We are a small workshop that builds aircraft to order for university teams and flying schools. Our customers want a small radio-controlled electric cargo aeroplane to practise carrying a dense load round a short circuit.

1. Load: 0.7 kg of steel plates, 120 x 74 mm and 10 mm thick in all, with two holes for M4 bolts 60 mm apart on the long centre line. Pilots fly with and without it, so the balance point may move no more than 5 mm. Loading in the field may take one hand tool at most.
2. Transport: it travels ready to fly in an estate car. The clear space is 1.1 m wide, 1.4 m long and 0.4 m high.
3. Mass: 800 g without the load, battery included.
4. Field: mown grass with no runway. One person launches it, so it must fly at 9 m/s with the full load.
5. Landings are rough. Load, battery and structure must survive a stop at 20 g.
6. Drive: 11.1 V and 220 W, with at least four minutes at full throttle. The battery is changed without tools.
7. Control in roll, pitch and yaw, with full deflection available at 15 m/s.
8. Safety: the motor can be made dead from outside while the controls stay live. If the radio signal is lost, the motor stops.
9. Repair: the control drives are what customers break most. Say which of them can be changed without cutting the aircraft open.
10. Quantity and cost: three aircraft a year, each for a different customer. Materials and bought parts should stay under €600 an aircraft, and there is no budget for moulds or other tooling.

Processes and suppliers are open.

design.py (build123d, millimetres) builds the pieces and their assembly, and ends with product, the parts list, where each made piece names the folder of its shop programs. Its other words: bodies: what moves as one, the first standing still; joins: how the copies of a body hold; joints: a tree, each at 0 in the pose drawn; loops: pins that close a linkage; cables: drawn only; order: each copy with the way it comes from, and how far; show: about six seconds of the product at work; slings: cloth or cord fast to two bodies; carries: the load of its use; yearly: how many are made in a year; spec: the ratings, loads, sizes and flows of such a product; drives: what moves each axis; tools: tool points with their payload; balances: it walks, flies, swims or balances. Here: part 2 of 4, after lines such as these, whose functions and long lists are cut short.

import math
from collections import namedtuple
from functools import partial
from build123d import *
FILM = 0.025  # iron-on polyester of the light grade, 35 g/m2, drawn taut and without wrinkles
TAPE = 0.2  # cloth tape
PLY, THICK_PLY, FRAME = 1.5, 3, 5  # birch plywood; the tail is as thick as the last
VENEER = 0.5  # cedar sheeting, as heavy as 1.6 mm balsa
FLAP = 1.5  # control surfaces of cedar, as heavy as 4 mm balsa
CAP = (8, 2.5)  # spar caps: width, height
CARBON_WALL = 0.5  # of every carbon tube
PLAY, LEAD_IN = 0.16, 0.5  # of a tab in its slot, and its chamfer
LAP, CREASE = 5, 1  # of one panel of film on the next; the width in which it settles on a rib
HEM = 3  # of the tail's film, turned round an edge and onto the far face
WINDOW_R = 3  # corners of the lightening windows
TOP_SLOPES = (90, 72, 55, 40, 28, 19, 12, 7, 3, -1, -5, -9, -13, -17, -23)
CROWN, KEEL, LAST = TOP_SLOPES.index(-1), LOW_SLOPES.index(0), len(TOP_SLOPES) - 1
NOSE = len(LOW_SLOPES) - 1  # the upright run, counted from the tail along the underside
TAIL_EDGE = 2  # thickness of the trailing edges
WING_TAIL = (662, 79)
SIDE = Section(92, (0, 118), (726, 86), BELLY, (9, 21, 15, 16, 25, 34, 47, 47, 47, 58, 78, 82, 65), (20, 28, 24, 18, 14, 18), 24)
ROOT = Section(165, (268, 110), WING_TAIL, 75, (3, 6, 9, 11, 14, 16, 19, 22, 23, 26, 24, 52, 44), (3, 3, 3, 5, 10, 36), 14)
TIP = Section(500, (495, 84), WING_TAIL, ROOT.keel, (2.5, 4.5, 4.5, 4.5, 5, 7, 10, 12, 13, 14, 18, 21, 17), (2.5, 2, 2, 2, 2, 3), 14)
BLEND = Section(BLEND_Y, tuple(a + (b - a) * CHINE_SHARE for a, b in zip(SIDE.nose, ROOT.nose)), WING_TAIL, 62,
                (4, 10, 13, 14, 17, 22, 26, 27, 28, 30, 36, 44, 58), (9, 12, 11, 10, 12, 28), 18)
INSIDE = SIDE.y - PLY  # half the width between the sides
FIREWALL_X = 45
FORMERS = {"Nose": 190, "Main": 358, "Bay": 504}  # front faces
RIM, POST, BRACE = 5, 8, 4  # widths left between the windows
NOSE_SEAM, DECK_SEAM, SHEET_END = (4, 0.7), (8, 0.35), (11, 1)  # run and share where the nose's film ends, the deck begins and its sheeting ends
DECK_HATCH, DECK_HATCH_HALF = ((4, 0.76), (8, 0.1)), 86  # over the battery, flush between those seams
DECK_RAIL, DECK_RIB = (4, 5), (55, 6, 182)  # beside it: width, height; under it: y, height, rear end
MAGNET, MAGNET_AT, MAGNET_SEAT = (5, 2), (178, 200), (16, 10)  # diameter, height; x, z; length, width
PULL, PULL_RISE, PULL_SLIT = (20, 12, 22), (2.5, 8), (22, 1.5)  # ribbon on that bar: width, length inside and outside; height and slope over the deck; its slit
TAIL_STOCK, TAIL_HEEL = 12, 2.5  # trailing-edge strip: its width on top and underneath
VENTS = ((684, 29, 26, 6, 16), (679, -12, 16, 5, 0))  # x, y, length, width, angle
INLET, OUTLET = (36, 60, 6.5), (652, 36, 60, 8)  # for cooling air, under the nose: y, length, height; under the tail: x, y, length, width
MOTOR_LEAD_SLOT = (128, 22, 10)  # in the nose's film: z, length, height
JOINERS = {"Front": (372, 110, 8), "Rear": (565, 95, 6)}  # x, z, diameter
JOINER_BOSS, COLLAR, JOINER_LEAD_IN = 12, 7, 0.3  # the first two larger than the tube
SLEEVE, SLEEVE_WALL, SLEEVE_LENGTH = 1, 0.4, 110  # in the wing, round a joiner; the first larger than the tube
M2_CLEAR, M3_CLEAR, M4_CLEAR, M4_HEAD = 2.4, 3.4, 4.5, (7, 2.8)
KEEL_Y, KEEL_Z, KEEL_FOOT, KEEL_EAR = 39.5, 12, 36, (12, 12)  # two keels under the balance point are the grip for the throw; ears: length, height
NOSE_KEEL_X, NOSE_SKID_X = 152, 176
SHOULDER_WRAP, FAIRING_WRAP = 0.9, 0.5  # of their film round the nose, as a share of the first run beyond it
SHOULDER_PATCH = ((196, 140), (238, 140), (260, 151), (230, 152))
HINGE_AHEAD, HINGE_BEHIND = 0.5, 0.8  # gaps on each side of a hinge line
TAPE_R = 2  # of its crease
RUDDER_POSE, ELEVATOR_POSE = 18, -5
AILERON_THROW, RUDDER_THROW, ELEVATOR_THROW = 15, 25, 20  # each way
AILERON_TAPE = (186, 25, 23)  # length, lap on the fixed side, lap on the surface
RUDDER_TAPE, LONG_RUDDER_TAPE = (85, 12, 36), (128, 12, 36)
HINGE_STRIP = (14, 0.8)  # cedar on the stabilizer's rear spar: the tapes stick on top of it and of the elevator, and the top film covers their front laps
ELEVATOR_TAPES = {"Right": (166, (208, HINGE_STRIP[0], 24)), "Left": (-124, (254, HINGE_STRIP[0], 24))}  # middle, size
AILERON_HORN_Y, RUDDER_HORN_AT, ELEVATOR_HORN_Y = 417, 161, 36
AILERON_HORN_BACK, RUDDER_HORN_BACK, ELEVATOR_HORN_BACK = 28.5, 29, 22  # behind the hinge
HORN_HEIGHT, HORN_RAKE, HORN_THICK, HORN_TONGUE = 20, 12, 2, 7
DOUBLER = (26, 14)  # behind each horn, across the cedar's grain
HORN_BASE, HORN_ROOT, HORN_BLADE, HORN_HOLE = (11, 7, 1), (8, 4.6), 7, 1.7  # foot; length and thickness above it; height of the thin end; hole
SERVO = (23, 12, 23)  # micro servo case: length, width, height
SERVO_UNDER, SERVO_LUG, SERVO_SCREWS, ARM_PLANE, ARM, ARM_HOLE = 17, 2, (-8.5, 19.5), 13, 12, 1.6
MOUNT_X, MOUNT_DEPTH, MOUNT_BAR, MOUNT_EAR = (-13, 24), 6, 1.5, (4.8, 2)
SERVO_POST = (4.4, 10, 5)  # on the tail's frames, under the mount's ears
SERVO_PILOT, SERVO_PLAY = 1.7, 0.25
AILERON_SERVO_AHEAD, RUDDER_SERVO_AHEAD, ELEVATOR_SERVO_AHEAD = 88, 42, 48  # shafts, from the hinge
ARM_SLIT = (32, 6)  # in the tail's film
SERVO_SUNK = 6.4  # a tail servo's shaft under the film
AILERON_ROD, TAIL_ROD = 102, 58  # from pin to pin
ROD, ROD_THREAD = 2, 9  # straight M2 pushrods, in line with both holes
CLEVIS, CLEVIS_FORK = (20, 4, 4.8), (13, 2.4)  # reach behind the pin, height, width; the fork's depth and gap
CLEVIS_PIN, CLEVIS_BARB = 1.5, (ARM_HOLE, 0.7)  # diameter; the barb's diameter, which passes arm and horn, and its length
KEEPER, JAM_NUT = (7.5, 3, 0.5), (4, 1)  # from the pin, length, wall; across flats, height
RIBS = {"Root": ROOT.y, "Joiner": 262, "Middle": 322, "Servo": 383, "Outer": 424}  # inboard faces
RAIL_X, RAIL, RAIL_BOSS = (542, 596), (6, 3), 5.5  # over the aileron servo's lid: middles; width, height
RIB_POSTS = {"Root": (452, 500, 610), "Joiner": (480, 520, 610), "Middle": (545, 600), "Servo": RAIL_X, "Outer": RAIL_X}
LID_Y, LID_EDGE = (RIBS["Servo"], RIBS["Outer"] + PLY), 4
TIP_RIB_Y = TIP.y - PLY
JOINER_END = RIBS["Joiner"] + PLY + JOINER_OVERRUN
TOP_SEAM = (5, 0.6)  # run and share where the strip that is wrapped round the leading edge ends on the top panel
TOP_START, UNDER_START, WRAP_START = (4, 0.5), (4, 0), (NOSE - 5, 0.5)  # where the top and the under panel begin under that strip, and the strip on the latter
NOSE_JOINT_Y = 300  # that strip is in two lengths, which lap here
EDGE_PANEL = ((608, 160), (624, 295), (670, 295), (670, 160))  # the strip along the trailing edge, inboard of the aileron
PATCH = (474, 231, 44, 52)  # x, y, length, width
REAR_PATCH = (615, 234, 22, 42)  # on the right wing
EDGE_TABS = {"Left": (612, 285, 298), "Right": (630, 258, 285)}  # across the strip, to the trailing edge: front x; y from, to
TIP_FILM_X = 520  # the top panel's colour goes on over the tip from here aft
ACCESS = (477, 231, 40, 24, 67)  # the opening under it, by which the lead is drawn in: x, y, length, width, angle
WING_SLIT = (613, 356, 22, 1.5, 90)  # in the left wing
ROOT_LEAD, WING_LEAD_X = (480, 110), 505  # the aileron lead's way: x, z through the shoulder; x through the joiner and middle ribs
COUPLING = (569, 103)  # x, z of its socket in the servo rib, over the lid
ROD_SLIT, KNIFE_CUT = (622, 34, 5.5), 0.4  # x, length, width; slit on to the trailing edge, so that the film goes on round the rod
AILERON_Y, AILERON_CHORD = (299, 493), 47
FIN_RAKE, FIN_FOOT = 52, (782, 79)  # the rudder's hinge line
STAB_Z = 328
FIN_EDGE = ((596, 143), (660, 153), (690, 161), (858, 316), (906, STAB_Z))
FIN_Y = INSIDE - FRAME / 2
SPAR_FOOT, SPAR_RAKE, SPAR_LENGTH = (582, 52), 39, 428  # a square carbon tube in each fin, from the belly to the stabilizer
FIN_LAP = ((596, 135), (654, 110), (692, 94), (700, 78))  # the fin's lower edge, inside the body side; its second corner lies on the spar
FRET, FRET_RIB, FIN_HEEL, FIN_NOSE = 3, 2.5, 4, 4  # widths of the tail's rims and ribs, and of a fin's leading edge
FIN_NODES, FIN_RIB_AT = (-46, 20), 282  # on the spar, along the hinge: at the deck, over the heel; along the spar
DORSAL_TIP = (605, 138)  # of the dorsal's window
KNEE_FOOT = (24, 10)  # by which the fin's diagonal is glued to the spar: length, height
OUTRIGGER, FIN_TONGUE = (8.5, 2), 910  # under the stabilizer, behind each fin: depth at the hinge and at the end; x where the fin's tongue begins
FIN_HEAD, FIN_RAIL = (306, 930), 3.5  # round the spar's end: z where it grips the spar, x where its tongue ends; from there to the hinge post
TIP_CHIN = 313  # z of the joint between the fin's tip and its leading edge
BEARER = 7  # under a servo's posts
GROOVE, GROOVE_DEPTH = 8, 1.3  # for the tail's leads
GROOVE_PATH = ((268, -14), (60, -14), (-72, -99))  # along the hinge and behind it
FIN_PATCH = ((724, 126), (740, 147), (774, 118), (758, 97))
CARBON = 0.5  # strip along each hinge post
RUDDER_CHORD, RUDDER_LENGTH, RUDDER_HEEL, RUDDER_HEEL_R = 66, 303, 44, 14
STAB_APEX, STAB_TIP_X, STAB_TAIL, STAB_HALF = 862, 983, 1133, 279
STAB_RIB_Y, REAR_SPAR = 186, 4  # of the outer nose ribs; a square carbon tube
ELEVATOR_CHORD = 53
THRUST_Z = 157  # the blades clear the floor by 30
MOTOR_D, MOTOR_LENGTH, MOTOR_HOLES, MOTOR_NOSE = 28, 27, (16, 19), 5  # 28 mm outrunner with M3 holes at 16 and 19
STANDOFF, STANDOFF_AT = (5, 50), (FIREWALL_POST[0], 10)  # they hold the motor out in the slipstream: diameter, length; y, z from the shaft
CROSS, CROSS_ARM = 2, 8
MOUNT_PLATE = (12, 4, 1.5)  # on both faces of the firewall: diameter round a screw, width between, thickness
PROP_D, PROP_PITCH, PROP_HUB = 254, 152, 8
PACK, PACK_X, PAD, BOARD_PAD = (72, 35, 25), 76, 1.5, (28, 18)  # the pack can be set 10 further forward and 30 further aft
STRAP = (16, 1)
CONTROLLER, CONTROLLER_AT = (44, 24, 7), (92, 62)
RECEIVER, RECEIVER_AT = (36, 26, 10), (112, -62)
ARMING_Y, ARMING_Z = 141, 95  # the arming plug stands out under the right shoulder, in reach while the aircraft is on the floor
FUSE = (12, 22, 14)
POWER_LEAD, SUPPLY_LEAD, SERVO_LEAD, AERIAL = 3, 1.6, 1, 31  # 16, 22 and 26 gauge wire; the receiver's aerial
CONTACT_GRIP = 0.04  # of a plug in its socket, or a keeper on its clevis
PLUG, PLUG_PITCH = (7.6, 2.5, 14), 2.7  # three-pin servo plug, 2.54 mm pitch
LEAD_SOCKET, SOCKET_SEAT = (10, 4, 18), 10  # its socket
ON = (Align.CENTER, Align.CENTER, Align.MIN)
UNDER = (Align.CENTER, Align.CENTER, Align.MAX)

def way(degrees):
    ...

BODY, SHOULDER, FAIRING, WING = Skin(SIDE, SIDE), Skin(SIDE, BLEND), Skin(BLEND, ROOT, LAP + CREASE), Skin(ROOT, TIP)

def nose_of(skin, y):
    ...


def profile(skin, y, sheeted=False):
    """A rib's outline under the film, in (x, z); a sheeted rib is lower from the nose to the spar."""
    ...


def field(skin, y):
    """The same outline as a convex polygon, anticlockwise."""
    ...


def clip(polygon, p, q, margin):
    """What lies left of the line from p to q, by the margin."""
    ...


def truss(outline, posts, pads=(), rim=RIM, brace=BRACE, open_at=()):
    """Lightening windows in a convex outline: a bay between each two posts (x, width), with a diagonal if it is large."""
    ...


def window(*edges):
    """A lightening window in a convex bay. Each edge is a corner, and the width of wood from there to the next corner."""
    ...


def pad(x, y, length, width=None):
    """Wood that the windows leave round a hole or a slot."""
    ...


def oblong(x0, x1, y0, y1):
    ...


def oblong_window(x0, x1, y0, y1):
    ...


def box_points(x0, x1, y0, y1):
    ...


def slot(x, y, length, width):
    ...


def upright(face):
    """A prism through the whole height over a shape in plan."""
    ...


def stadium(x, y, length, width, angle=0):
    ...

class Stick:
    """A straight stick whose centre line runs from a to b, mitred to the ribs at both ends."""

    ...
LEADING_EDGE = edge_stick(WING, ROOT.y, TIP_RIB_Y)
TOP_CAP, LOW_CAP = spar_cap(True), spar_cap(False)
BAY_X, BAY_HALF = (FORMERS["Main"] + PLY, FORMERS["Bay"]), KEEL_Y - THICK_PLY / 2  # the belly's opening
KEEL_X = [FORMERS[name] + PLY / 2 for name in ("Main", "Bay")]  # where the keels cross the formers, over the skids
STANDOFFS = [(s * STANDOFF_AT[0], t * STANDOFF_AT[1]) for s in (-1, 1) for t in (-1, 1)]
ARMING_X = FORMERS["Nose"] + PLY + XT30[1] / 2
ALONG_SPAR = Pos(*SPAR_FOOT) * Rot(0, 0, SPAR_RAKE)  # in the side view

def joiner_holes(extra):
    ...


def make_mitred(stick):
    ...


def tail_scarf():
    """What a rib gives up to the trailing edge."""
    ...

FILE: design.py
def make_magnet_seat():
    """Its origin is the magnet's axis."""
    reach = FORMERS["Nose"] - MAGNET_AT[0]
    with BuildPart() as seat:
        with BuildSketch():
            add(oblong(reach - MAGNET_SEAT[0], reach, -MAGNET_SEAT[1] / 2, MAGNET_SEAT[1] / 2))
            Circle((MAGNET[0] + 0.1) / 2, mode=Mode.SUBTRACT)
        extrude(amount=FRAME)
    return seat.part


def make_tube(diameter, length, lead_in=0, wall=CARBON_WALL):
    with BuildPart() as tube:
        with BuildSketch():
            Circle(diameter / 2)
            Circle(diameter / 2 - wall, mode=Mode.SUBTRACT)
        extrude(amount=length / 2, both=True)
        if lead_in:
            chamfer(tube.edges().filter_by(GeomType.CIRCLE).group_by(SortBy.RADIUS)[-1], lead_in)
    return tube.part


def make_joiner(name):
    """Glued through the body and into a sleeve in each wing."""
    return make_tube(JOINERS[name][2], 2 * JOINER_END, JOINER_LEAD_IN)


def make_sleeve(name):
    """Glued into the root and joiner ribs while the wing is open: leads the joiner in, and spreads its glue."""
    return make_tube(JOINERS[name][2] + SLEEVE, SLEEVE_LENGTH, wall=SLEEVE_WALL)


def make_collar(name):
    """Outside each body side. The right one is glued on first, at its mark, and stops the joiner in the middle."""
    with BuildPart() as collar:
        with BuildSketch():
            Circle((JOINERS[name][2] + COLLAR) / 2)
            Circle((JOINERS[name][2] + PLAY) / 2, mode=Mode.SUBTRACT)
        extrude(amount=THICK_PLY)
    return collar.part


# ================================================================ covering
def panel(band, left=False, thickness=FILM, keep=None, openings=(), **cut):
    """A panel that is cut flat and ironed onto a band of the loft, about the band's nose."""
    surface = band.surface(**cut)
    if keep:
        surface = Shell([f for g in surface.faces() for f in (g.intersect(keep) or ShapeList()).faces()])
    if openings:
        surface = Shell(surface.cut(*openings).faces())
    face = surface.faces().sort_by(SortBy.AREA)[-1]
    outward = max((face.normal_at().dot(n) for n in band.normal), key=abs)
    with BuildPart() as film:
        with Locations(-band.origin):
            add(Solid.thicken(surface, -math.copysign(thickness, outward)))
        if left:
            mirror(about=Plane.XZ, mode=Mode.REPLACE)
    return film.part


def fin_opening(x, side=1):
    """Where a fin stands in the film's way, from x aft."""
    return upright(oblong(x, FIN_FOOT[0], side * (INSIDE - FRAME - 0.2), side * (INSIDE + 0.2)))


def lengthwise(face):
    """A prism through the nose, over a shape in the front view."""
    return Solid.extrude(Pos(-1, 0, 0) * (Plane.YZ * face), (FIREWALL_X, 0, 0))


def make_deck_film():
    return panel(BODY.top, openings=[*(fin_opening(FIN_EDGE[0][0] - 1, s) for s in (-1, 1)), *(upright(stadium(*vent)) for vent in VENTS)], start=DECK_SEAM)


def make_nose_film():
    """It laps the belly's film on the foremost stringer, and has holes for the motor's stand-offs and leads"""
    holes = [stadium(0, *MOTOR_LEAD_SLOT), *(pad(y, THRUST_Z + z, STANDOFF[0] + 0.4) for y, z in STANDOFFS)]
    return panel(BODY.top, openings=[lengthwise(hole) for hole in holes], start=(0, -0.6), end=NOSE_SEAM)


def make_belly_film():
    """With openings for the hatch, the keels and the cooling air"""
    half, ear = THICK_PLY / 2 + 0.2, KEEL_EAR[0] / 2 + 0.2
    keels = [*(oblong(KEEL_X[0] - ear, KEEL_X[1] + ear, s * KEEL_Y - half, s * KEEL_Y + half) for s in (-1, 1)), oblong(NOSE_KEEL_X - 0.2, FORMERS["Nose"] + PLY / 2 + ear, -half, half)]
    outlets = [stadium(OUTLET[0], s * OUTLET[1], *OUTLET[2:], 90) for s in (-1, 1)]
    inlets = [lengthwise(stadium(s * INLET[0], BODY.low.on_run(1, 0.5, 0).Z, *INLET[1:])) for s in (-1, 1)]
    return panel(BODY.low, openings=[*(upright(f) for f in (oblong(*BAY_X, -KEEL_Y, KEEL_Y), *keels, *outlets)), *inlets], start=(0, -0.3))


def make_deck_sheet():
    """Half of the sheeting between the sides"""
    return panel(BODY.top, thickness=VENEER, span=(0, INSIDE), depth=FILM, start=DECK_SEAM, end=SHEET_END)


def deck_hatch_skin(thickness, depth):
    slit = upright(stadium(DECK_RIB[2] - TAPE, 0, *PULL_SLIT, 90))
    return panel(BODY.top, thickness=thickness, openings=[slit], span=(-DECK_HATCH_HALF, DECK_HATCH_HALF), depth=depth, start=DECK_HATCH[0], end=DECK_HATCH[1])


def make_deck_hatch():
    """Skin on a closed frame that lifts off by its pull, over the battery and its plug: pegs hold it in front and magnets behind"""
    return deck_hatch_skin(VENEER, FILM)


def make_deck_hatch_film():
    return deck_hatch_skin(FILM, 0)


def lapped(skin, top, left, wrap, sections, openings):
    """A panel that is wrapped round the nose and shrunk over a rib onto its neighbour; each section is a skin, y and a depth. Where laps cross they lie in one layer"""
    cut = {"start": (NOSE - 1, 1 - wrap)} if top else {"end": (NOSE + 1, wrap)}
    with BuildPart() as film:
        cuts = []
        for on, y, depth in sections:
            outer, inner = (on.round.edges(y, d, **cut) for d in (depth, depth + FILM))
            ends = [Edge.make_line(outer[k] @ at, inner[k] @ at) for k, at in ((-1, 1), (0, 0))]
            cuts.append(Pos(-skin.top.origin) * Face(Wire([*outer, ends[0], *inner[::-1], ends[1]])))
        loft(cuts, ruled=True)
        for opening in openings:
            add(Pos(-skin.top.origin) * opening, mode=Mode.SUBTRACT)
        if left:
            mirror(about=Plane.XZ, mode=Mode.REPLACE)
    return film.part


def shoulder_openings(top):
    return [fin_opening(FIN_EDGE[0][0] - 1 if top else SIDE.tail[0] - TAIL_STOCK)]


def make_shoulder_film(top, left):
    """From the blend rib inward, over the body side and onto the deck or belly."""
    sections = [(BODY, SIDE.y - LAP, -FILM), (BODY, SIDE.y, -FILM), (SHOULDER, SIDE.y + CREASE, 0), (SHOULDER, BLEND.y, 0)]
    return lapped(SHOULDER, top, left, SHOULDER_WRAP, sections, shoulder_openings(top))


def fairing_openings(top, left):
    """For the arming plug"""
    return [] if top or left else [Solid.extrude(Plane.XZ.offset(-BLEND.y) * oblong_window(ARMING_X - 4, ARMING_X + 4, ARMING_Z - 7, ARMING_Z + 7), (0, ROOT.y - BLEND.y, 0))]


def make_fairing_film(top, left):
    """It laps the shoulder's film over the blend rib, and the wing's over the root rib."""
    sections = [(SHOULDER, BLEND.y - LAP, -FILM), (SHOULDER, BLEND.y, -FILM), (FAIRING, BLEND.y + CREASE, 0), (FAIRING, ROOT.y - CREASE, 0), (WING, ROOT.y, -FILM), (WING, ROOT.y + LAP, -FILM)]
    return lapped(FAIRING, top, left, FAIRING_WRAP, sections, fairing_openings(top, left))


def make_shoulder_patch():
    return panel(FAIRING.top, True, keep=upright(Face(Wire.make_polygon(SHOULDER_PATCH))), depth=-FILM)


def make_wing_under_film(left):
    """Of the same film as the body, and open under the servo's lid"""
    bay = oblong(RAIL_X[0] + RAIL[0] / 2, RAIL_X[1] - RAIL[0] / 2, LID_Y[0] + PLY, LID_Y[1] - PLY)
    return panel(WING.low, left, openings=[upright(f) for f in (bay, *(pad(x, sum(LID_Y) / 2, M2_CLEAR) for x in RAIL_X))], start=UNDER_START)


def make_wing_nose_film(left, outer=False):
    """Wrapped round the leading edge, over both other panels. Its two lengths lap in one layer"""
    span = (NOSE_JOINT_Y - LAP, TIP.y) if outer else (ROOT.y, NOSE_JOINT_Y)
    return panel(WING.round, left, span=span, depth=-FILM, start=WRAP_START, end=(NOSE + TOP_SEAM[0], TOP_SEAM[1]))


def make_wing_top_film(left):
    slits = [stadium(ROD_SLIT[0], AILERON_HORN_Y, *ROD_SLIT[1:]), oblong(ROD_SLIT[0], WING_TAIL[0] + 1, AILERON_HORN_Y - KNIFE_CUT / 2, AILERON_HORN_Y + KNIFE_CUT / 2)]
    return panel(WING.top, left, openings=[upright(f) for f in (stadium(*ACCESS), *slits, *[stadium(*WING_SLIT)] * left)], start=TOP_START)


def make_wing_edge_film(left):
    """Ironed onto the top panel, which runs on under it to the trailing edge."""
    return panel(WING.top, left, keep=upright(Face(Wire.make_polygon(EDGE_PANEL))), depth=-FILM, start=(LAST, 0))


def make_wing_patch(left):
    return panel(WING.top, left, keep=upright(pad(*PATCH)), depth=-FILM)


def make_rear_patch():
    return panel(WING.top, keep=upright(pad(*REAR_PATCH)), depth=-2 * FILM)


def make_edge_tab(side):
    x, y0, y1 = EDGE_TABS[side]
    return panel(WING.top, side == "Left", keep=upright(oblong(x, WING_TAIL[0] + 1, y0, y1)), depth=-2 * FILM, start=(LAST, 0))


def make_wing_tip_film():
    with BuildPart() as film:
        with BuildSketch(Pos(-nose_of(WING, TIP.y))):
            add(profile(WING, TIP.y))
            add(oblong(0, TIP_FILM_X, 0, STAB_Z), mode=Mode.SUBTRACT)
        extrude(amount=FILM)
    return film.part


def make_wing_sheet(left):
    """From the leading edge to the spar"""
    return panel(WING.top, left, VENEER, span=(ROOT.y + 0.4, TIP_RIB_Y - 0.1), depth=FILM, start=(1, 0), end=(CROWN, 1))


# ================================================================ controls
EAR_HOLES = (MOUNT_X[0] - MOUNT_EAR[0] / 2, MOUNT_X[1] + MOUNT_EAR[0] / 2)
POST_FOOT, MOUNT_FOOT = SERVO_SUNK - FILM - FRAME, -SERVO[1] / 2 - SERVO_PLAY - MOUNT_BAR  # from the servo's shaft


class Control:
    """A surface with its horn, pushrod and servo. Its plane stands on the hinge line at the horn: X aft, Y toward the horn."""

    def __init__(self, plane, horn, servo, rod, hand, pose, throw):
        self.plane, self.horn, self.servo, self.rod, self.hand, self.pose, self.throw = plane, horn, Vector(servo), rod, hand, pose, throw
        self.hole, self.pin = self.links(pose)

    def links(self, angle):
        """The horn's hole and the servo arm's, with the surface at that angle."""
        hole = Vector(self.horn - HORN_RAKE, HORN_HEIGHT).rotate(Axis.Z, angle)
        reach = hole - self.servo
        opening = math.acos((ARM**2 + reach.length**2 - self.rod**2) / (2 * ARM * reach.length))
        return hole, self.servo + reach.normalized().rotate(Axis.Z, math.degrees(opening)) * ARM

    def ratios(self):
        """Degrees of the servo to one of the surface, over the whole throw."""
        return [hole.cross(hole - pin).Z / (pin - self.servo).cross(hole - pin).Z for hole, pin in map(self.links, range(-self.throw, self.throw + 1))]

    def part(self, at, toward):
        return Location(self.plane) * Pos(at) * Rot(0, 0, math.degrees(math.atan2(toward.Y, toward.X))) * Rot(90 - 90 * self.hand, 0, 0)

    def case(self):
        return self.part(self.servo, Vector(-1, 0)) * Pos(0, 0, -ARM_PLANE)

    def mount(self):
        return self.case() * (Pos(0, 0, -MOUNT_DEPTH) if self.hand < 0 else Rot(180, 0, 0))

    def posts(self):
        """On a tail frame's face, under the mount's ears."""
        return [self.mount() * Pos(x, POST_FOOT, MOUNT_DEPTH / 2) * Rot(90, 0, 0) for x in EAR_HOLES]

    def arm(self):
        return self.part(self.servo, self.pin - self.servo) * Pos(0, 0, -ARM_PLANE)

    def pushrod(self):
        return self.part(self.pin, self.hole - self.pin)

    def clevises(self):
        """On the servo's arm, and on the horn."""
        return [self.pushrod(), self.part(self.hole, self.pin - self.hole)]

    def surface(self):
        return Location(self.plane) * Rot(0, 0, self.pose)

    def tube(self, diameter, along=0):
        """On the surface's hidden face, against the horn's doubler."""
        return self.surface() * Pos(self.horn - (DOUBLER[0] + diameter) / 2, -FLAP - diameter / 2, along)

    def world(self, point):
        return list(self.plane.from_local_coords(Vector(point)))

    def on_case(self, x, y, z):
        return (self.case() * Pos(x, y * -self.hand, z)).position


AILERON_HINGE = Vector(WING_TAIL) + Vector(0, TAIL_EDGE / 2) + way(TOP_SLOPES[-1]) * (HINGE_AHEAD / way(TOP_SLOPES[-1]).X)
ELEVATOR_HINGE = Vector(STAB_TAIL + HINGE_AHEAD, STAB_Z + REAR_SPAR + HINGE_STRIP[1])
AILERON_SERVO_AT = (-AILERON_SERVO_AHEAD, ROOT.keel - MOUNT_FOOT - AILERON_HINGE.Y)
STAB_TOP = STAB_Z + FRAME + FILM


def fin_plane(side):
    """On a fin's left face at the foot of its hinge: X up the hinge, Y aft, Z to the right."""
    return Plane((FIN_FOOT[0], side * FIN_Y - FRAME / 2 - FILM, FIN_FOOT[1]), x_dir=(way(FIN_RAKE).X, 0, way(FIN_RAKE).Y), z_dir=(0, 1, 0))


def span_plane(hinge, y):
    return Plane((hinge.X, y, hinge.Y), x_dir=(1, 0, 0), z_dir=(0, -1, 0))


def rudder_plane(side):
    fin = fin_plane(side)
    return Plane(fin.from_local_coords((RUDDER_HORN_AT, 0, 0)), x_dir=fin.y_dir, z_dir=-fin.x_dir)


SIDES = {"Left": -1, "Right": 1}
CONTROLS = {
    **{f"{name.lower()} aileron": Control(span_plane(AILERON_HINGE, s * AILERON_HORN_Y), AILERON_HORN_BACK, AILERON_SERVO_AT, AILERON_ROD, -s, 0, AILERON_THROW) for name, s in SIDES.items()},
    **{f"{name.lower()} rudder": Control(rudder_plane(s), RUDDER_HORN_BACK, (-RUDDER_SERVO_AHEAD, -SERVO_SUNK), TAIL_ROD, -1, RUDDER_POSE, RUDDER_THROW) for name, s in SIDES.items()},
    "elevator": Control(span_plane(ELEVATOR_HINGE, ELEVATOR_HORN_Y), ELEVATOR_HORN_BACK, (-ELEVATOR_SERVO_AHEAD, STAB_TOP - SERVO_SUNK - ELEVATOR_HINGE.Y),
                        TAIL_ROD, -1, ELEVATOR_POSE, ELEVATOR_THROW),
}
AILERON, RUDDER, ELEVATOR = (CONTROLS[name] for name in ("right aileron", "right rudder", "elevator"))


def servo_bay(control, grow=0):
    """A tail servo's cut-out, as (aft of the hinge, along it from the horn)."""
    return (control.servo.X - MOUNT_X[1] - PLAY / 2 - grow, control.servo.X - MOUNT_X[0] + PLAY / 2 + grow, -ARM_PLANE - SERVO_UNDER - 1, 4)


def make_aileron():
    """X runs outboard from the horn, Y aft from the hinge."""
    with BuildPart() as aileron:
        with BuildSketch() as sketch:
            add(oblong(AILERON_Y[0] - AILERON_HORN_Y, AILERON_Y[1] - AILERON_HORN_Y, HINGE_BEHIND, HINGE_BEHIND + AILERON_CHORD))
            fillet(sketch.vertices().group_by(Axis.Y)[-1], 2)
            add(slot(0, AILERON.horn, HORN_THICK, HORN_TONGUE), mode=Mode.SUBTRACT)
        extrude(amount=FLAP)
    return aileron.part


def make_rudder():
    with BuildPart() as rudder:
        with BuildSketch() as sketch:
            Polygon((0, HINGE_BEHIND), (RUDDER_LENGTH, HINGE_BEHIND), (RUDDER_LENGTH + RUDDER_CHORD / math.tan(math.radians(FIN_RAKE)), RUDDER_CHORD), (RUDDER_HEEL, RUDDER_CHORD), align=None)
            fillet(sketch.vertices().group_by(Axis.Y)[-1].sort_by(Axis.X)[0], RUDDER_HEEL_R)
            add(slot(RUDDER_HORN_AT, RUDDER.horn, HORN_THICK, HORN_TONGUE), mode=Mode.SUBTRACT)
        extrude(amount=FLAP)
    return rudder.part


def make_elevator():
    with BuildPart() as elevator:
        with BuildSketch():
            add(oblong(-STAB_HALF - ELEVATOR_HORN_Y, STAB_HALF - ELEVATOR_HORN_Y, HINGE_BEHIND, HINGE_BEHIND + ELEVATOR_CHORD))
            add(slot(0, ELEVATOR.horn, HORN_THICK, HORN_TONGUE), mode=Mode.SUBTRACT)
        extrude(amount=FLAP)
    return elevator.part


# length, lap ahead, lap behind, slope of the fixed face, slope of the other
HINGE_TAPES = {
    "Aileron tape": (*AILERON_TAPE, TOP_SLOPES[-1], 0),
    "Rudder tape": (*RUDDER_TAPE, 0, RUDDER_POSE),
    "Long rudder tape": (*LONG_RUDDER_TAPE, 0, RUDDER_POSE),
    **{f"{name} elevator tape": (*size, 0, ELEVATOR_POSE) for name, (_, size) in ELEVATOR_TAPES.items()},
}
FOLDS = {**HINGE_TAPES, "Deck hatch pull": (*PULL, 90, PULL_RISE[1])}


def make_tape(name):
    """Cloth tape across a joint along Z; its sticky face passes the origin."""
    length, ahead, behind, first, second = FOLDS[name]
    a, b = way(first), way(second)
    with BuildPart() as tape:
        with BuildSketch():
            with BuildLine():
                faces = []
                for lift in (0, TAPE):
                    m, n = a.rotate(Axis.Z, 90) * lift, b.rotate(Axis.Z, 90) * lift
                    corner = (m + n) / (1 + a.dot(b))
                    faces.append(FilletPolyline(m - a * ahead, corner, n + b * behind, radius=TAPE_R - math.copysign(lift, second - first)))
                Line(-a * ahead, a.rotate(Axis.Z, 90) * TAPE - a * ahead)
                Line(b * behind, b.rotate(Axis.Z, 90) * TAPE + b * behind)
            make_face()
        extrude(amount=length / 2, both=True)
    return tape.part


def make_horn():
    root, thick = HORN_ROOT
    with BuildPart() as horn:
        with BuildSketch():
            with Locations((-HORN_RAKE, HORN_HEIGHT)):
                Circle(2.3)
            Polygon((-root / 2, 0), (root / 2, 0), (1.8 - HORN_RAKE, HORN_HEIGHT + 1.3), (-2 - HORN_RAKE, HORN_HEIGHT - 1), align=None)
            with Locations((-HORN_RAKE, HORN_HEIGHT)):
                Circle(HORN_HOLE / 2, mode=Mode.SUBTRACT)
        extrude(amount=thick / 2, both=True)
        with BuildSketch(Plane.YZ):
            Polygon((0, thick / 2), (HORN_HEIGHT - HORN_BLADE, HORN_THICK / 2), (2 * HORN_HEIGHT, HORN_THICK / 2), (2 * HORN_HEIGHT, thick), (0, thick), align=None)
            mirror(about=Plane.XZ)
        extrude(amount=HORN_HEIGHT, both=True, mode=Mode.SUBTRACT)
        with BuildSketch(Plane.ZX):
            SlotOverall(*HORN_BASE[:2], rotation=90)
        extrude(amount=HORN_BASE[2])
        Box(HORN_TONGUE, FLAP + PLY, HORN_THICK, align=(Align.CENTER, Align.MAX, Align.CENTER))
        chamfer(horn.faces().sort_by(Axis.Y)[0].edges().filter_by(Axis.Z), LEAD_IN)
    return horn.part


def make_horn_doubler():
    """Spreads the horn's moment over the surface"""
    with BuildPart() as doubler:
        with BuildSketch():
            RectangleRounded(*DOUBLER, 4)
            add(slot(0, 0, HORN_TONGUE, HORN_THICK), mode=Mode.SUBTRACT)
        extrude(amount=PLY)
    return doubler.part


def make_servo_mount():
    """A nylon yoke under the servo's lugs: its ears are screwed to the tail, or its bar is glued to a lid"""
    half, (reach, thick) = SERVO[1] / 2, MOUNT_EAR
    seat = POST_FOOT - SERVO_POST[2]
    with BuildPart() as mount:
        with BuildSketch():
            add(oblong(*MOUNT_X, seat, half))
            add(oblong(MOUNT_X[0] - reach, MOUNT_X[1] + reach, seat - thick, seat))
            add(oblong(MOUNT_X[0] + thick, MOUNT_X[1] - thick, MOUNT_FOOT, seat))
            add(oblong(-half - SERVO_PLAY, SERVO[0] - half + SERVO_PLAY, -half - SERVO_PLAY, half), mode=Mode.SUBTRACT)
            with Locations(*((x, 0) for x in SERVO_SCREWS)):
                Circle(SERVO_PILOT / 2, mode=Mode.SUBTRACT)
        extrude(amount=MOUNT_DEPTH)
        with BuildSketch(Plane.XZ):
            with Locations(*((x, MOUNT_DEPTH / 2) for x in EAR_HOLES)):
                Circle(M2_CLEAR / 2)
        extrude(amount=-MOUNT_FOOT, mode=Mode.SUBTRACT)
    return mount.part

def make_servo_post():
    """Takes a screw that the thin frame has no depth for"""
    with BuildPart() as post:
        with BuildSketch():
            RectangleRounded(*SERVO_POST[:2], 1)
            Circle(SERVO_PILOT / 2, mode=Mode.SUBTRACT)
        extrude(amount=SERVO_POST[2])
    return post.part


def make_servo_lid():
    """Carries the aileron's servo under the wing"""
    with BuildPart() as lid:
        with BuildSketch():
            RectangleRounded(RAIL_X[1] - RAIL_X[0] + 2 * LID_EDGE, LID_Y[1] - LID_Y[0], LID_EDGE)
            with GridLocations(RAIL_X[1] - RAIL_X[0], 0, 2, 1):
                Circle(M2_CLEAR / 2, mode=Mode.SUBTRACT)
        extrude(amount=PLY)
    return lid.part


def make_lid_rail():
    """Let into two ribs, with a boss for the lid's screw"""
    with BuildPart() as rail:
        Box(RAIL[0], LID_Y[1] - LID_Y[0], RAIL[1], align=ON)
        Cylinder(RAIL[0] / 2 - 0.25, RAIL_BOSS, align=ON)
        Cylinder(SERVO_PILOT / 2, RAIL_BOSS, align=ON, mode=Mode.SUBTRACT)
    return rail.part


ROD_START = CLEVIS_FORK[0] + 0.5  # from a clevis's pin


def make_pushrod(length):
    """Straight wire with an M2 thread at each end. The clevis at the horn is turned to set the surface's neutral; a nut locks each"""
    with BuildPart() as rod:
        with BuildSketch(Plane.YZ.offset(ROD_START)):
            Circle(ROD / 2)
        extrude(amount=length - 2 * ROD_START)
    return rod.part


# ================================================================ wing frame, all of it
def make_wing_rib(name):
    y0 = RIBS[name]
    y, spar = y0 + PLY, TOP_CAP.at(y0).X
    nose = nose_of(WING, y)
    posts = [(nose.X + 13, 0), (spar, CAP[0] + 6), *((x, BRACE) for x in RIB_POSTS[name]), (WING_TAIL[0] - TAIL_STOCK - BRACE, 0)]
    cuts, pads = [LEADING_EDGE.notch(y0, forward=5), TOP_CAP.notch(y0, up=CAP[0]), LOW_CAP.notch(y0, up=-CAP[0]), tail_scarf()], []
    if y <= JOINER_END:
        posts += [(x, BRACE) for x, _, _ in JOINERS.values() if abs(x - spar) > 30]
        cuts += joiner_holes(SLEEVE + PLAY)
        pads += joiner_holes(10)
        if name == "Root":
            pads.append(pad((spar + JOINERS["Front"][0]) / 2, JOINERS["Front"][1], 20, 12))
    if name in ("Servo", "Outer"):
        cuts += [oblong(x - (RAIL[0] + PLAY) / 2, x + (RAIL[0] + PLAY) / 2, 0, ROOT.keel + FILM + RAIL[1]) for x in RAIL_X]
        pads += [pad(x, ROOT.keel, RAIL[0] + 2 * BRACE, 2 * (RAIL[1] + BRACE)) for x in RAIL_X]
    if name == "Servo":
        cuts.append(slot(*COUPLING, *LEAD_SOCKET[:2]))
        pads.append(pad(COUPLING[0], COUPLING[1] + 2, 18, 14))
    with BuildPart() as rib:
        with BuildSketch(Pos(-nose)):
            add(profile(WING, y, sheeted=True))
            add(truss(field(WING, y), posts, pads, BRACE, BRACE - 1, open_at=[ROOT_LEAD[0], sum(RAIL_X) / 2 if name == "Servo" else WING_LEAD_X]), mode=Mode.SUBTRACT)
            add(cuts, mode=Mode.SUBTRACT)
        extrude(amount=PLY)
    return rib.part


def make_tip_rib():
    with BuildPart() as rib:
        with BuildSketch(Pos(-nose_of(WING, TIP.y))):
            add(profile(WING, TIP.y))
        extrude(amount=PLY)
    return rib.part


def make_leading_edge():
    return make_mitred(LEADING_EDGE)


def make_spar_cap(top):
    return make_mitred(TOP_CAP if top else LOW_CAP)


WEB_BAYS = dict(zip(("Root", "Joiner", "Middle", "Servo", "Outer"), zip(RIBS.values(), [*list(RIBS.values())[1:], TIP_RIB_Y])))


def web_plane(name):
    """Upright on the caps' rear faces, at the bay's inboard rib."""
    run = TOP_CAP.b - TOP_CAP.a
    outboard = Vector(run.X, run.Y, 0).normalized()
    aft = Vector(outboard.Y, -outboard.X, 0)
    foot = TOP_CAP.at(WEB_BAYS[name][0] + PLY + (CAP[0] / 2 + VENEER) * outboard.X) + aft * (CAP[0] / 2)
    return Plane((foot.X, foot.Y, ROOT.keel), x_dir=outboard, z_dir=aft)


def make_shear_web(name):
    plane = web_plane(name)
    length = (WEB_BAYS[name][1] - WEB_BAYS[name][0] - PLY - VENEER * plane.x_dir.X) / plane.x_dir.Y
    ys = [plane.origin.Y + CAP[0] / 2 * plane.x_dir.X + s * plane.x_dir.Y for s in (0, length)]
    low, high = ([cap.at(y).Z - ROOT.keel + lap for y in ys] for cap, lap in ((LOW_CAP, 0.5 - CAP[1] / 2), (TOP_CAP, CAP[1] / 2 - 0.5)))
    with BuildPart() as web:
        with BuildSketch():
            Polygon((0, low[0]), (length, low[1]), (length, high[1]), (0, high[0]), align=None)
        extrude(amount=VENEER)
    return web.part


# ================================================================ tail
def on_fin(x, z):
    """A point of the side view, as (along the rudder's hinge, behind it)."""
    p = Vector(x, z) - Vector(FIN_FOOT)
    return p.dot(way(FIN_RAKE)), p.dot(way(FIN_RAKE - 90))


def fin_post(behind, z):
    """The point at height z on a line so far behind the hinge."""
    return (z - FIN_FOOT[1] + behind * way(FIN_RAKE).X) / way(FIN_RAKE).Y, behind


def on_spar(a):
    """The point of the spar's centre line that lies so far along the hinge."""
    foot = Vector(on_fin(*SPAR_FOOT))
    return a, foot.Y + (a - foot.X) * math.tan(math.radians(FIN_RAKE - SPAR_RAKE))


def in_side_view(a, behind):
    return Vector(FIN_FOOT) + way(FIN_RAKE) * a + way(FIN_RAKE - 90) * behind


def at_height(p, along, z):
    """The point at height z on a line of the side view."""
    return Vector(p) + along * ((z - Vector(p).Y) / along.Y)


POST_FACE = -HINGE_AHEAD - CARBON
BODY_TAIL_LOW = (SIDE.tail[0], SIDE.tail[1] - TAIL_EDGE / 2 + 0.2)
FIN_SPAR_PLACE = Pos(*on_fin(*SPAR_FOOT)) * Rot(0, 0, FIN_RAKE - SPAR_RAKE)
SPAR_SLOT = slot(SPAR_LENGTH / 2, 0, SPAR_LENGTH, FRAME - PLAY / 2)
RUDDER_BAY = (*(RUDDER_HORN_AT + a for a in servo_bay(RUDDER)[2:]), *servo_bay(RUDDER)[:2])  # along the hinge, then behind it
PLUG_BAY = (*RUDDER_BAY[:2], RUDDER_BAY[3] + FRAME, POST_FACE - FRET)
FIN_HEM = [on_fin(*p) for p in FIN_EDGE[2:4]]
RAIL_Z, TONGUE_Z = STAB_Z - OUTRIGGER[0], STAB_Z + REAR_SPAR
POST_HEAD = in_side_view(*fin_post(POST_FACE, RAIL_Z))
CHEEKS = [at_height(SPAR_FOOT, way(SPAR_RAKE), FIN_HEAD[0]) + way(SPAR_RAKE + 90) * s * (FRAME / 2 + FRET) for s in (1, -1)]  # their ends, ahead of the spar and behind it
BROW = CHEEKS[0] + way(SPAR_RAKE) * ((FIN_TONGUE - CHEEKS[0].X) / way(SPAR_RAKE).X)
NOSE_WAY = (Vector(FIN_EDGE[3]) - Vector(FIN_EDGE[2])).normalized()
FIN_NOSE_STICK = Stick(*(at_height(FIN_EDGE[2], NOSE_WAY, z) + Vector(FIN_NOSE / 2 / NOSE_WAY.Y, 0, FRAME / 2) for z in (FIN_EDGE[2][1], TIP_CHIN)), FIN_NOSE, FRAME)


def make_fin():
    """The plywood truss behind the spar: it laps the body side, frames the servo, and its head ties the spar's end to the stabilizer. The rest of the fin is cedar, for balance"""
    rib, rear, inside = FRET_RIB / 2, FIN_HEAD[1], POST_FACE - FRET
    below, above, (deck, knee) = RUDDER_BAY[0] - rib, RUDDER_BAY[1] + FRET_RIB, map(on_spar, FIN_NODES)
    head = [POST_HEAD, (rear, RAIL_Z), (rear, TONGUE_Z), (FIN_TONGUE + LEAD_IN, TONGUE_Z), (FIN_TONGUE, STAB_Z), BROW, *CHEEKS, (rear, RAIL_Z - FIN_RAIL)]
    with BuildPart() as fin:
        with BuildSketch():
            Polygon(*(on_fin(*p) for p in (*FIN_LAP[1:], BODY_TAIL_LOW)), (0, POST_FACE), *(on_fin(p.X, p.Y) for p in map(Vector, head)), fin_post(inside, RAIL_Z - FIN_RAIL),
                    (above + FRET, inside), (above, inside - FRET), on_spar(above), align=None)
            add(window((deck, FRET), (on_fin(*SIDE.tail), FIN_HEEL), ((0, POST_FACE), rib), (knee, 0)), mode=Mode.SUBTRACT)
            add(window(((0, POST_FACE), FRET), ((below, POST_FACE), rib), (on_spar(below), 0), (knee, rib)), mode=Mode.SUBTRACT)
            with Locations(Pos(*knee) * Rot(0, 0, FIN_RAKE - SPAR_RAKE) * Pos(0, FRAME / 2)):
                Polygon((-KNEE_FOOT[0] / 2, 0), (KNEE_FOOT[0] / 2, 0), (0, KNEE_FOOT[1]), align=None)
            add([oblong(*RUDDER_BAY), oblong(*PLUG_BAY), FIN_SPAR_PLACE * SPAR_SLOT], mode=Mode.SUBTRACT)
        extrude(amount=FRAME)
        with BuildSketch(Plane.XY.offset(FRAME)):
            for p, q in zip(GROOVE_PATH, GROOVE_PATH[1:]):
                SlotCenterPoint((Vector(p) + Vector(q)) / 2, q, GROOVE)
        extrude(amount=-GROOVE_DEPTH, mode=Mode.SUBTRACT)
    return fin.part


def make_outrigger():
    """Lies on the fin's rail and carries the stabilizer's spars, with its grain along the flight"""
    front, spar_x, rear = FIN_HEAD[1], (STAB_TIP_X - PLAY / 2, STAB_TIP_X + FRAME + PLAY / 2), STAB_TAIL - REAR_SPAR - PLAY / 2
    with BuildPart() as outrigger:
        with BuildSketch(Pos(-front, -STAB_Z)):
            Polygon((front, RAIL_Z), POST_HEAD, (STAB_TAIL, STAB_Z - OUTRIGGER[1]), (STAB_TAIL, TONGUE_Z), (front, TONGUE_Z), align=None)
            add([oblong(*notch, STAB_Z, TONGUE_Z) for notch in (spar_x, (rear, STAB_TAIL))], mode=Mode.SUBTRACT)
        extrude(amount=FRAME)
    return outrigger.part


def make_fin_tip():
    """From the leading edge to the fin's head; its sloping top stays bare."""
    chin = [at_height(FIN_EDGE[2], NOSE_WAY, TIP_CHIN), at_height(BROW, way(SPAR_RAKE), TIP_CHIN)]
    with BuildPart() as tip:
        with BuildSketch(Pos(-FIN_TONGUE, -STAB_Z)):
            Polygon(*chin, BROW, (FIN_TONGUE, STAB_Z), FIN_EDGE[4], FIN_EDGE[3], align=None)
        extrude(amount=FRAME)
    return tip.part


def make_dorsal():
    """Ahead of the spar, on the body side: the leading edge stands on it."""
    deck, knee = (in_side_view(*on_spar(a)) for a in FIN_NODES)
    with BuildPart() as dorsal:
        with BuildSketch(Pos(-Vector(FIN_LAP[0]))):
            Polygon(*FIN_LAP[:2], at_height(SPAR_FOOT, way(SPAR_RAKE), FIN_EDGE[2][1]), *FIN_EDGE[2::-1], align=None)
            add([window((DORSAL_TIP, FRET), (deck, 0), (knee, FRET), (FIN_EDGE[2], FIN_NOSE)), ALONG_SPAR * SPAR_SLOT], mode=Mode.SUBTRACT)
        extrude(amount=FRAME)
    return dorsal.part


def make_fin_leading_edge():
    return make_mitred(FIN_NOSE_STICK)


def make_fin_rib():
    """Square to the spar, it props the leading edge against the film's pull"""
    edge = [(Pos(-FIN_RIB_AT, 0) * ALONG_SPAR.inverse() * Pos(*p)).position for p in FIN_EDGE[3:1:-1]]
    with BuildPart() as rib:
        with BuildSketch():
            Polygon(*clip([Vector(p) for p in box_points(-FIN_NOSE / 2, FIN_NOSE / 2, FRAME / 2, FIN_RIB_AT)], *edge, FIN_NOSE), align=None)
        extrude(amount=FRAME)
    return rib.part


def hem(p, q):
    """A flap of film along the edge from p to q, which has the frame on its right: up the frame's edge, and back onto its far face."""
    run, far = Vector(q) - Vector(p), FRAME + 2 * FILM
    with BuildPart(mode=Mode.PRIVATE) as flap:
        with BuildSketch(Plane(Vector(p) + run.normalized() * HEM, x_dir=(-run.Y, run.X, 0), z_dir=run)):
            Polygon((0, 0), (FILM, 0), (FILM, far + FILM), (-HEM, far + FILM), (-HEM, far), (0, far), align=None)
        extrude(amount=run.length - 2 * HEM)
    return flap.part


def make_fin_film(left):
    """The left one is hemmed round the leading edge."""
    deck = [(x, BODY.top.height(x, 0, -0.3)) for x in (FIN_EDGE[0][0] + 2,)] + [(SIDE.tail[0] + 0.3, SIDE.tail[1] + TAIL_EDGE / 2 + 0.2)]
    edge = [deck[0], *FIN_EDGE[1:4], (FIN_EDGE[4][0], STAB_Z - 0.2)]
    with BuildPart() as film:
        with BuildSketch():
            Polygon(*(on_fin(*p) for p in edge), fin_post(-HINGE_AHEAD, STAB_Z - 0.2), (0, -HINGE_AHEAD), on_fin(deck[1][0], BODY_TAIL_LOW[1]), on_fin(*deck[1]), align=None)
            if left:  # for the servo's arm
                add(stadium(RUDDER_HORN_AT, RUDDER.servo.X, *ARM_SLIT, 90), mode=Mode.SUBTRACT)
            else:  # for the servo's case and plug, and the elevator's lead
                add(oblong(*PLUG_BAY[:2], servo_bay(RUDDER, MOUNT_EAR[0])[0], PLUG_BAY[3]), mode=Mode.SUBTRACT)
                add(stadium(GROOVE_PATH[0][0] - 8, GROOVE_PATH[0][1], 24, GROOVE + 1), mode=Mode.SUBTRACT)
        extrude(amount=FILM)
        if left:
            add(hem(*FIN_HEM[::-1]))
    return film.part


def make_fin_patch():
    with BuildPart() as patch:
        with BuildSketch():
            Polygon(*(on_fin(*p) for p in FIN_PATCH), align=None)
        extrude(amount=FILM)
    return patch.part


def make_fin_stiffener():
    with BuildPart() as strip:
        Box(RUDDER_LENGTH, CARBON, FRAME, align=(Align.MIN, Align.MIN, Align.MIN))
    return strip.part


def make_square_tube(size, length):
    with BuildPart() as tube:
        with BuildSketch(Plane.YZ), Locations((0, size / 2)):
            Rectangle(size, size)
            Rectangle(size - 2 * CARBON_WALL, size - 2 * CARBON_WALL, mode=Mode.SUBTRACT)
        extrude(amount=length)
    return tube.part


# The stabilizer's pieces lie in a plane whose X runs to the right, and Y forward from the trailing edge.
STAB_SPAR = STAB_TAIL - STAB_TIP_X  # the main spar's front face
STAB_OUTLINE = [(-STAB_HALF, 0), (STAB_HALF, 0), (STAB_HALF, STAB_SPAR), (0, STAB_TAIL - STAB_APEX), (-STAB_HALF, STAB_SPAR)]
STAB_HEMS = list(zip(STAB_OUTLINE[2:] + STAB_OUTLINE[:1], STAB_OUTLINE[1:]))
MORTISE = FRAME + PLAY


def stab_bay(grow=0):
    aft, fore, left, right = servo_bay(ELEVATOR, grow)
    return ELEVATOR_HORN_Y + left, ELEVATOR_HORN_Y + right, -fore - HINGE_AHEAD, -aft - HINGE_AHEAD


# middles of the ribs between the spars: on each side of a fin's tongue, and of the servo
STAB_RIBS = [*(s * FIN_Y + t * (MORTISE + FRET_RIB) / 2 for s in (-1, 1) for t in (-1, 1)), stab_bay()[0] - FRET_RIB / 2, stab_bay()[1] + FRET_RIB / 2]


def make_stabilizer():
    """The open frame ahead of the main spar, with a mortise for each fin"""
    apex, drop = STAB_OUTLINE[3], FRET + WINDOW_R + 1
    spread = STAB_HALF * (1 + drop / (apex[1] - STAB_SPAR))
    posts = [(s * y, w) for s in (-1, 1) for y, w in ((STAB_HALF, 0), (STAB_RIB_Y, FRET_RIB), (FIN_Y, MORTISE + 2 * FRET_RIB))]
    with BuildPart() as frame:
        with BuildSketch():
            Polygon(*STAB_OUTLINE[2:], align=None)
            add(truss([(-spread, STAB_SPAR - drop), (spread, STAB_SPAR - drop), apex], posts, rim=FRET, brace=0), mode=Mode.SUBTRACT)
            add([oblong(s * FIN_Y - MORTISE / 2, s * FIN_Y + MORTISE / 2, 0, STAB_TAIL - FIN_TONGUE + PLAY / 2) for s in (-1, 1)], mode=Mode.SUBTRACT)
        extrude(amount=FRAME)
    return frame.part


def make_stabilizer_rib(thickness):
    """From the rear spar to the main one, stepped under the hinge strip"""
    with BuildPart() as rib:
        with BuildSketch():
            add(oblong(REAR_SPAR, STAB_SPAR - FRAME, 0, FRAME))
            add(oblong(0, HINGE_STRIP[0], REAR_SPAR, FRAME), mode=Mode.SUBTRACT)
        extrude(amount=thickness)
    return rib.part


def make_hinge_strip():
    with BuildPart() as strip:
        with BuildSketch():
            add(oblong(-STAB_HALF, STAB_HALF, 0, HINGE_STRIP[0]))
        extrude(amount=HINGE_STRIP[1])
    return strip.part


def make_servo_bearer():
    """Between two ribs, under a post of the elevator's servo"""
    with BuildPart() as bearer:
        with BuildSketch():
            add(oblong(*stab_bay()[:2], 0, BEARER))
        extrude(amount=FRAME)
    return bearer.part


def make_stabilizer_film(top):
    """The top one lies outside down, and is hemmed round the leading edges and tips."""
    with BuildPart() as film:
        with BuildSketch():
            Polygon(*STAB_OUTLINE, align=None)
            if top:  # for the servo's arm
                add(stadium(-ELEVATOR_HORN_Y, -ELEVATOR.servo.X - HINGE_AHEAD, *ARM_SLIT, 90), mode=Mode.SUBTRACT)
            else:  # for the servo's case and the fins, each with wood under its edges
                add(oblong(*stab_bay(MOUNT_EAR[0])), mode=Mode.SUBTRACT)
                add([oblong(s * FIN_Y - MORTISE / 2, s * FIN_Y + MORTISE / 2, 0, STAB_TAIL - FIN_EDGE[4][0] + 0.5) for s in (-1, 1)], mode=Mode.SUBTRACT)
        extrude(amount=FILM)
        if top:
            add([hem(p, q) for p, q in STAB_HEMS])
    return film.part


# ================================================================ power
def motor_holes():
    return [(s * MOTOR_HOLES[0] / 2, 0) for s in (-1, 1)] + [(0, s * MOTOR_HOLES[1] / 2) for s in (-1, 1)]


def make_cross_mount():
    """Carries the motor on its stand-offs, ahead of the nose"""
    with BuildPart() as cross:
        with BuildSketch() as sketch:
            Circle(MOTOR_D / 2 - 1)
            for end in STANDOFFS[:2]:
                SlotCenterPoint((0, 0), end, CROSS_ARM)
            fillet([v for v in sketch.vertices() if abs(Vector(v).length - MOTOR_D / 2 + 1) < 0.01 and v.Y != 0], 1.5)
            Circle(4, mode=Mode.SUBTRACT)
            with Locations(*motor_holes(), *STANDOFFS):
                Circle(M3_CLEAR / 2, mode=Mode.SUBTRACT)
        extrude(amount=CROSS)
    return cross.part


def make_mount_plate():
    """Spreads the preload of two screws over the firewall: 500 N each press the plywood with under 5 MPa"""
    boss, bar, thickness = MOUNT_PLATE
    with BuildPart() as plate:
        with BuildSketch() as sketch:
            Rectangle(2 * STANDOFF_AT[0], bar)
            with GridLocations(2 * STANDOFF_AT[0], 0, 2, 1):
                Circle(boss / 2)
            fillet([v for v in sketch.vertices() if abs(abs(v.Y) - bar / 2) < 0.01], 2)
            with GridLocations(2 * STANDOFF_AT[0], 0, 2, 1):
                Circle(M3_CLEAR / 2, mode=Mode.SUBTRACT)
        extrude(amount=thickness)
    return plate.part


# ================================================================ bought parts
def make_motor_stator():
    with BuildPart() as stator:
        Cylinder(MOTOR_D / 2, 6, align=ON)
        Cylinder(4.5, 22, align=ON)
        with BuildSketch(Plane.XY.offset(8)):
            Circle(6)
            with PolarLocations(8, 12):
                Rectangle(5.6, 2.8)
        extrude(amount=13)
        Cylinder(1.62, 22, align=ON, mode=Mode.SUBTRACT)
        with Locations(*motor_holes()):
            Cylinder(1.5, 5.5, align=ON, mode=Mode.SUBTRACT)
    return stator.part


def make_motor_rotor():
    """Bell, shaft and propeller adapter with an M5 stud."""
    front, radius = MOTOR_LENGTH + MOTOR_NOSE, MOTOR_D / 2
    with BuildPart() as rotor:
        with BuildSketch(Plane.XZ):
            Polygon((0, -1.5), (2.8, -1.5), (2.8, -0.05), (1.585, -0.05), (1.585, 22.05), (4, 22.05), (4, 24), (11.3, 23), (11.3, 6.5), (radius, 6.5), (radius, 24), (8, MOTOR_LENGTH),
                    (5.5, MOTOR_LENGTH), (5.5, front), (2.5, front), (2.5, front + 15.5), (2, front + 16), (0, front + 16), align=None)
        revolve(axis=Axis.Z)
        with Locations((0, 0, 22)), PolarLocations(8.2, 4):
            Cylinder(2.4, 6, align=ON, mode=Mode.SUBTRACT)
    return rotor.part


def make_propeller():
    blade = ((4, 8), (15, 11), (31, 17), (47, 21), (64, 22), (84, 20), (102, 16), (118, 10), (PROP_D / 2, 4))  # radius, chord
    with BuildPart() as propeller:
        for radius, chord in blade:
            with BuildSketch(Plane.YZ.offset(radius)):
                with Locations(Rot(0, 0, min(math.degrees(math.atan(PROP_PITCH / (2 * math.pi * radius))), 26))):
                    Ellipse(chord / 2, max(0.4, 2.2 - radius / 60))
        first = loft(ruled=True)
        add(first.rotate(Axis.Z, 180))
        Cylinder(7.5, PROP_HUB)
        Cylinder(2.55, PROP_HUB, mode=Mode.SUBTRACT)
    return propeller.part


def make_servo_case():
    length, width, height = SERVO
    with BuildPart() as case:
        with Locations(((length - width) / 2, 0, -SERVO_UNDER)):
            Box(length, width, height, align=ON)
        fillet(case.edges().filter_by(Axis.Z), 1)
        with Locations((sum(SERVO_SCREWS) / 2, 0, 0)):
            Box(32.4, width - 1, SERVO_LUG, align=ON)
        with BuildSketch(Plane.XY.offset(height - SERVO_UNDER)):
            Circle(width / 2 - 0.2)
            with Locations((6, 0)):
                Circle(2.8)
        extrude(amount=3)
        with Locations(*((x, 0) for x in SERVO_SCREWS)):
            Cylinder(1.15, SERVO_LUG, align=ON, mode=Mode.SUBTRACT)
        with Locations((0, 0, 2)):
            Cylinder(2.45, 8, align=ON, mode=Mode.SUBTRACT)
    return case.part


def make_servo_output():
    """The splined output with its arm and the arm's screw."""
    with BuildPart() as output:
        with Locations((0, 0, 2.05)):
            Cylinder(2.4, 8, align=ON)
        with Locations((0, 0, 9.1)):
            Cylinder(3.4, ARM_PLANE + 1 - 9.1, align=ON)
            Cylinder(2, ARM_PLANE + 2 - 9.1, align=ON)
        with BuildSketch(Plane.XY.offset(ARM_PLANE)):
            Polygon((0, -3), (ARM, -2.2), (ARM, 2.2), (0, 3), align=None)
            with Locations((ARM, 0)):
                Circle(2.2)
            with Locations((ARM, 0), (ARM - 3, 0), (ARM - 6, 0)):
                Circle(ARM_HOLE / 2, mode=Mode.SUBTRACT)
        extrude(amount=1, both=True)
    return output.part


def make_block(size, radius):
    with BuildPart() as block:
        with BuildSketch():
            RectangleRounded(*size[:2], radius)
        extrude(amount=size[2])
    return block.part


def make_pack():
    with BuildPart() as pack:
        Box(*PACK, align=ON)
        fillet(pack.edges().filter_by(Axis.X), 2)
    return pack.part


def make_strap():
    height = PLY + PAD + PACK[2]
    with BuildPart() as strap:
        with BuildSketch(Plane.YZ):
            with Locations((0, height / 2)):
                RectangleRounded(PACK[1] + 2 * STRAP[1], height + 2 * STRAP[1], 1.2)
                RectangleRounded(PACK[1], height, 0.2, mode=Mode.SUBTRACT)
        extrude(amount=STRAP[0] / 2, both=True)
    return strap.part


def make_controller():
    with BuildPart() as controller:
        Box(*CONTROLLER, align=ON)
        fillet(controller.edges().filter_by(Axis.X), 2)
        with Locations((-4, 0, CONTROLLER[2])), GridLocations(0, 4, 1, 5):
            Box(28, 1, 2, align=ON)
    return controller.part


CHANNELS = ("left aileron", "left rudder", "elevator", "right rudder", "right aileron", "throttle", "supply", "second supply")
PLUG_SEAT = 4


def channel_at(k):
    return RECEIVER[0] / 2 - 6.5, (k - (len(CHANNELS) - 1) / 2) * PLUG_PITCH


def make_receiver():
    with BuildPart() as receiver:
        Box(*RECEIVER, align=ON)
        fillet(receiver.edges().filter_by(Axis.Z), 2)
        with BuildSketch(Plane.YZ.offset(-RECEIVER[0] / 2)), Locations((0, RECEIVER[2] / 2)):
            Circle(0.5)
        extrude(amount=-AERIAL)
        with Locations(*((*channel_at(k), PLUG_SEAT) for k in range(len(CHANNELS)))):
            Box(PLUG[0] - CONTACT_GRIP, PLUG[1] - CONTACT_GRIP, RECEIVER[2], align=ON, mode=Mode.SUBTRACT)
    return receiver.part


def make_servo_plug():
    with BuildPart() as plug:
        Box(*PLUG, align=ON)
        chamfer(plug.edges().filter_by(Axis.Z).group_by(Axis.Y)[-1], 0.6)
    return plug.part


def make_lead_socket():
    with BuildPart() as socket:
        Box(*LEAD_SOCKET, align=ON)
        with Locations((0, 0, SOCKET_SEAT)):
            Box(PLUG[0] - CONTACT_GRIP, PLUG[1] - CONTACT_GRIP, PLUG[2], align=ON, mode=Mode.SUBTRACT)
    return socket.part


def make_connector(size, socket, grip=0):
    """One half of a keyed power connector; its mouth is at z = 0."""
    with BuildPart() as half:
        with BuildSketch() as sketch:
            Rectangle(*size[:2])
            chamfer(sketch.vertices().group_by(Axis.X)[-1], 1.2)
        extrude(amount=size[2] if socket else -size[2] + 5 - grip)
        with BuildSketch():
            SlotOverall(size[0] - 2 - CONTACT_GRIP * socket, size[1] - 1.6 - CONTACT_GRIP * socket)
        extrude(amount=5, mode=Mode.SUBTRACT if socket else Mode.ADD)
    return half.part


def make_fuse_holder():
    with BuildPart() as holder:
        Box(*FUSE[:2], FUSE[2] - 5, align=ON)
        fillet(holder.edges().filter_by(Axis.Z), 2)
        Box(4, 11, FUSE[2], align=ON)
    return holder.part


def make_clevis():
    """A nylon fork with an M2 socket. Its pin, at the origin, is moulded on one sprung cheek and snaps through the other."""
    (reach, height, width), (depth, gap), (barb, lead_in) = CLEVIS, CLEVIS_FORK, CLEVIS_BARB
    with BuildPart() as clevis:
        with BuildSketch():
            add(oblong(0, depth + 2, -height / 2, height / 2))
            Circle(height / 2)
        extrude(amount=width / 2, both=True)
        with BuildSketch(Plane.YZ.offset(depth)):
            Circle(height / 2 - 0.1)
        extrude(amount=reach - depth)
        Box(2 * depth, height, gap, mode=Mode.SUBTRACT)
        with BuildSketch(Plane.YZ.offset(depth)):
            Circle(ROD / 2)
        extrude(amount=reach, mode=Mode.SUBTRACT)
        Cylinder(CLEVIS_PIN / 2, width)
        with Locations((0, 0, width / 2)):
            Cone(barb / 2, CLEVIS_PIN / 3, lead_in, align=ON)
    return clevis.part


def make_keeper():
    """A ring of silicone tube, stretched over a clevis's cheeks to hold them shut."""
    (start, length, wall), (_, height, width) = KEEPER, CLEVIS
    with BuildPart() as keeper:
        with BuildSketch(Plane.YZ.offset(start)):
            RectangleRounded(height + 2 * wall, width + 2 * wall, wall)
            Rectangle(height - CONTACT_GRIP, width - CONTACT_GRIP, mode=Mode.SUBTRACT)
        extrude(amount=length)
    return keeper.part


def make_jam_nut():
    with BuildPart() as nut:
        with BuildSketch():
            RegularPolygon(JAM_NUT[0] / 2, 6, major_radius=False)
            Circle(ROD / 2, mode=Mode.SUBTRACT)
        extrude(amount=JAM_NUT[1])
    return nut.part


def make_pin(diameter, length, lead_in):
    with BuildPart() as pin:
        Cylinder(diameter / 2, length, align=ON)
        chamfer(pin.edges().filter_by(GeomType.CIRCLE), lead_in)
    return pin.part


def make_blind_nut():
    with BuildPart() as nut:
        Cylinder(5, 0.6, align=ON)
        Cylinder(2.1, THICK_PLY - 0.2, align=UNDER)
        Cylinder(1.5, 4 * THICK_PLY, mode=Mode.SUBTRACT)
    return nut.part


def make_screw(diameter, length, head, height, socket=None):
    """With a hexagon socket, or else a cross recess."""
    with BuildPart() as screw:
        Cylinder(head / 2, height, align=ON)
        fillet(screw.edges().sort_by(Axis.Z)[-1], 0.3 if height >= diameter else 0.7 * height)
        Cylinder(diameter / 2, length, align=UNDER)
        with BuildSketch(Plane.XY.offset(height)):
            if socket:
                RegularPolygon(socket / 2, 6, major_radius=False)
            else:
                Rectangle(diameter, 0.5)
                Rectangle(0.5, diameter)
        extrude(amount=-0.55 * height, mode=Mode.SUBTRACT)
    return screw.part


def make_hex_bolt(diameter, length, flats, height):
    with BuildPart() as bolt:
        with BuildSketch():
            RegularPolygon(flats / 2, 6, major_radius=False)
        extrude(amount=height)
        Cylinder(diameter / 2, length, align=UNDER)
    return bolt.part


def make_lock_nut():
    with BuildPart() as nut:
        with BuildSketch():
            RegularPolygon(4, 6, major_radius=False)
        extrude(amount=4.7)
        with Locations((0, 0, 4.7)):
            Cone(3.75, 3.2, 1.5, align=ON)
        Cylinder(2.5, 6.2, align=ON, mode=Mode.SUBTRACT)
    return nut.part


def make_washer(bore, outside, thickness):
    with BuildPart() as washer:
        Cylinder(outside / 2, thickness, align=ON)
        Cylinder(bore / 2, thickness, align=ON, mode=Mode.SUBTRACT)
    return washer.part


def make_wing_nut():
    with BuildPart() as nut:
        Cone(4, 3.2, 5.2, align=ON)
        with BuildSketch(Plane.XZ):
            Polygon((3, 1.9), (10, 7.5), (10, 9.2), (6.8, 10.4), (3, 5.2), align=None)
            mirror(about=Plane.YZ)
        extrude(amount=0.8, both=True)
        Cylinder(2, 5.2, align=ON, mode=Mode.SUBTRACT)
    return nut.part


# ================================================================ places
def across(place, thickness):
    """The place of a flat piece's twin on the left: the same piece, turned over."""
    plane = Plane(place)
    flip = lambda v: Vector(v.X, -v.Y, v.Z)
    return Location(Plane(flip(plane.origin + plane.z_dir * thickness), x_dir=flip(plane.x_dir), z_dir=-flip(plane.z_dir)))
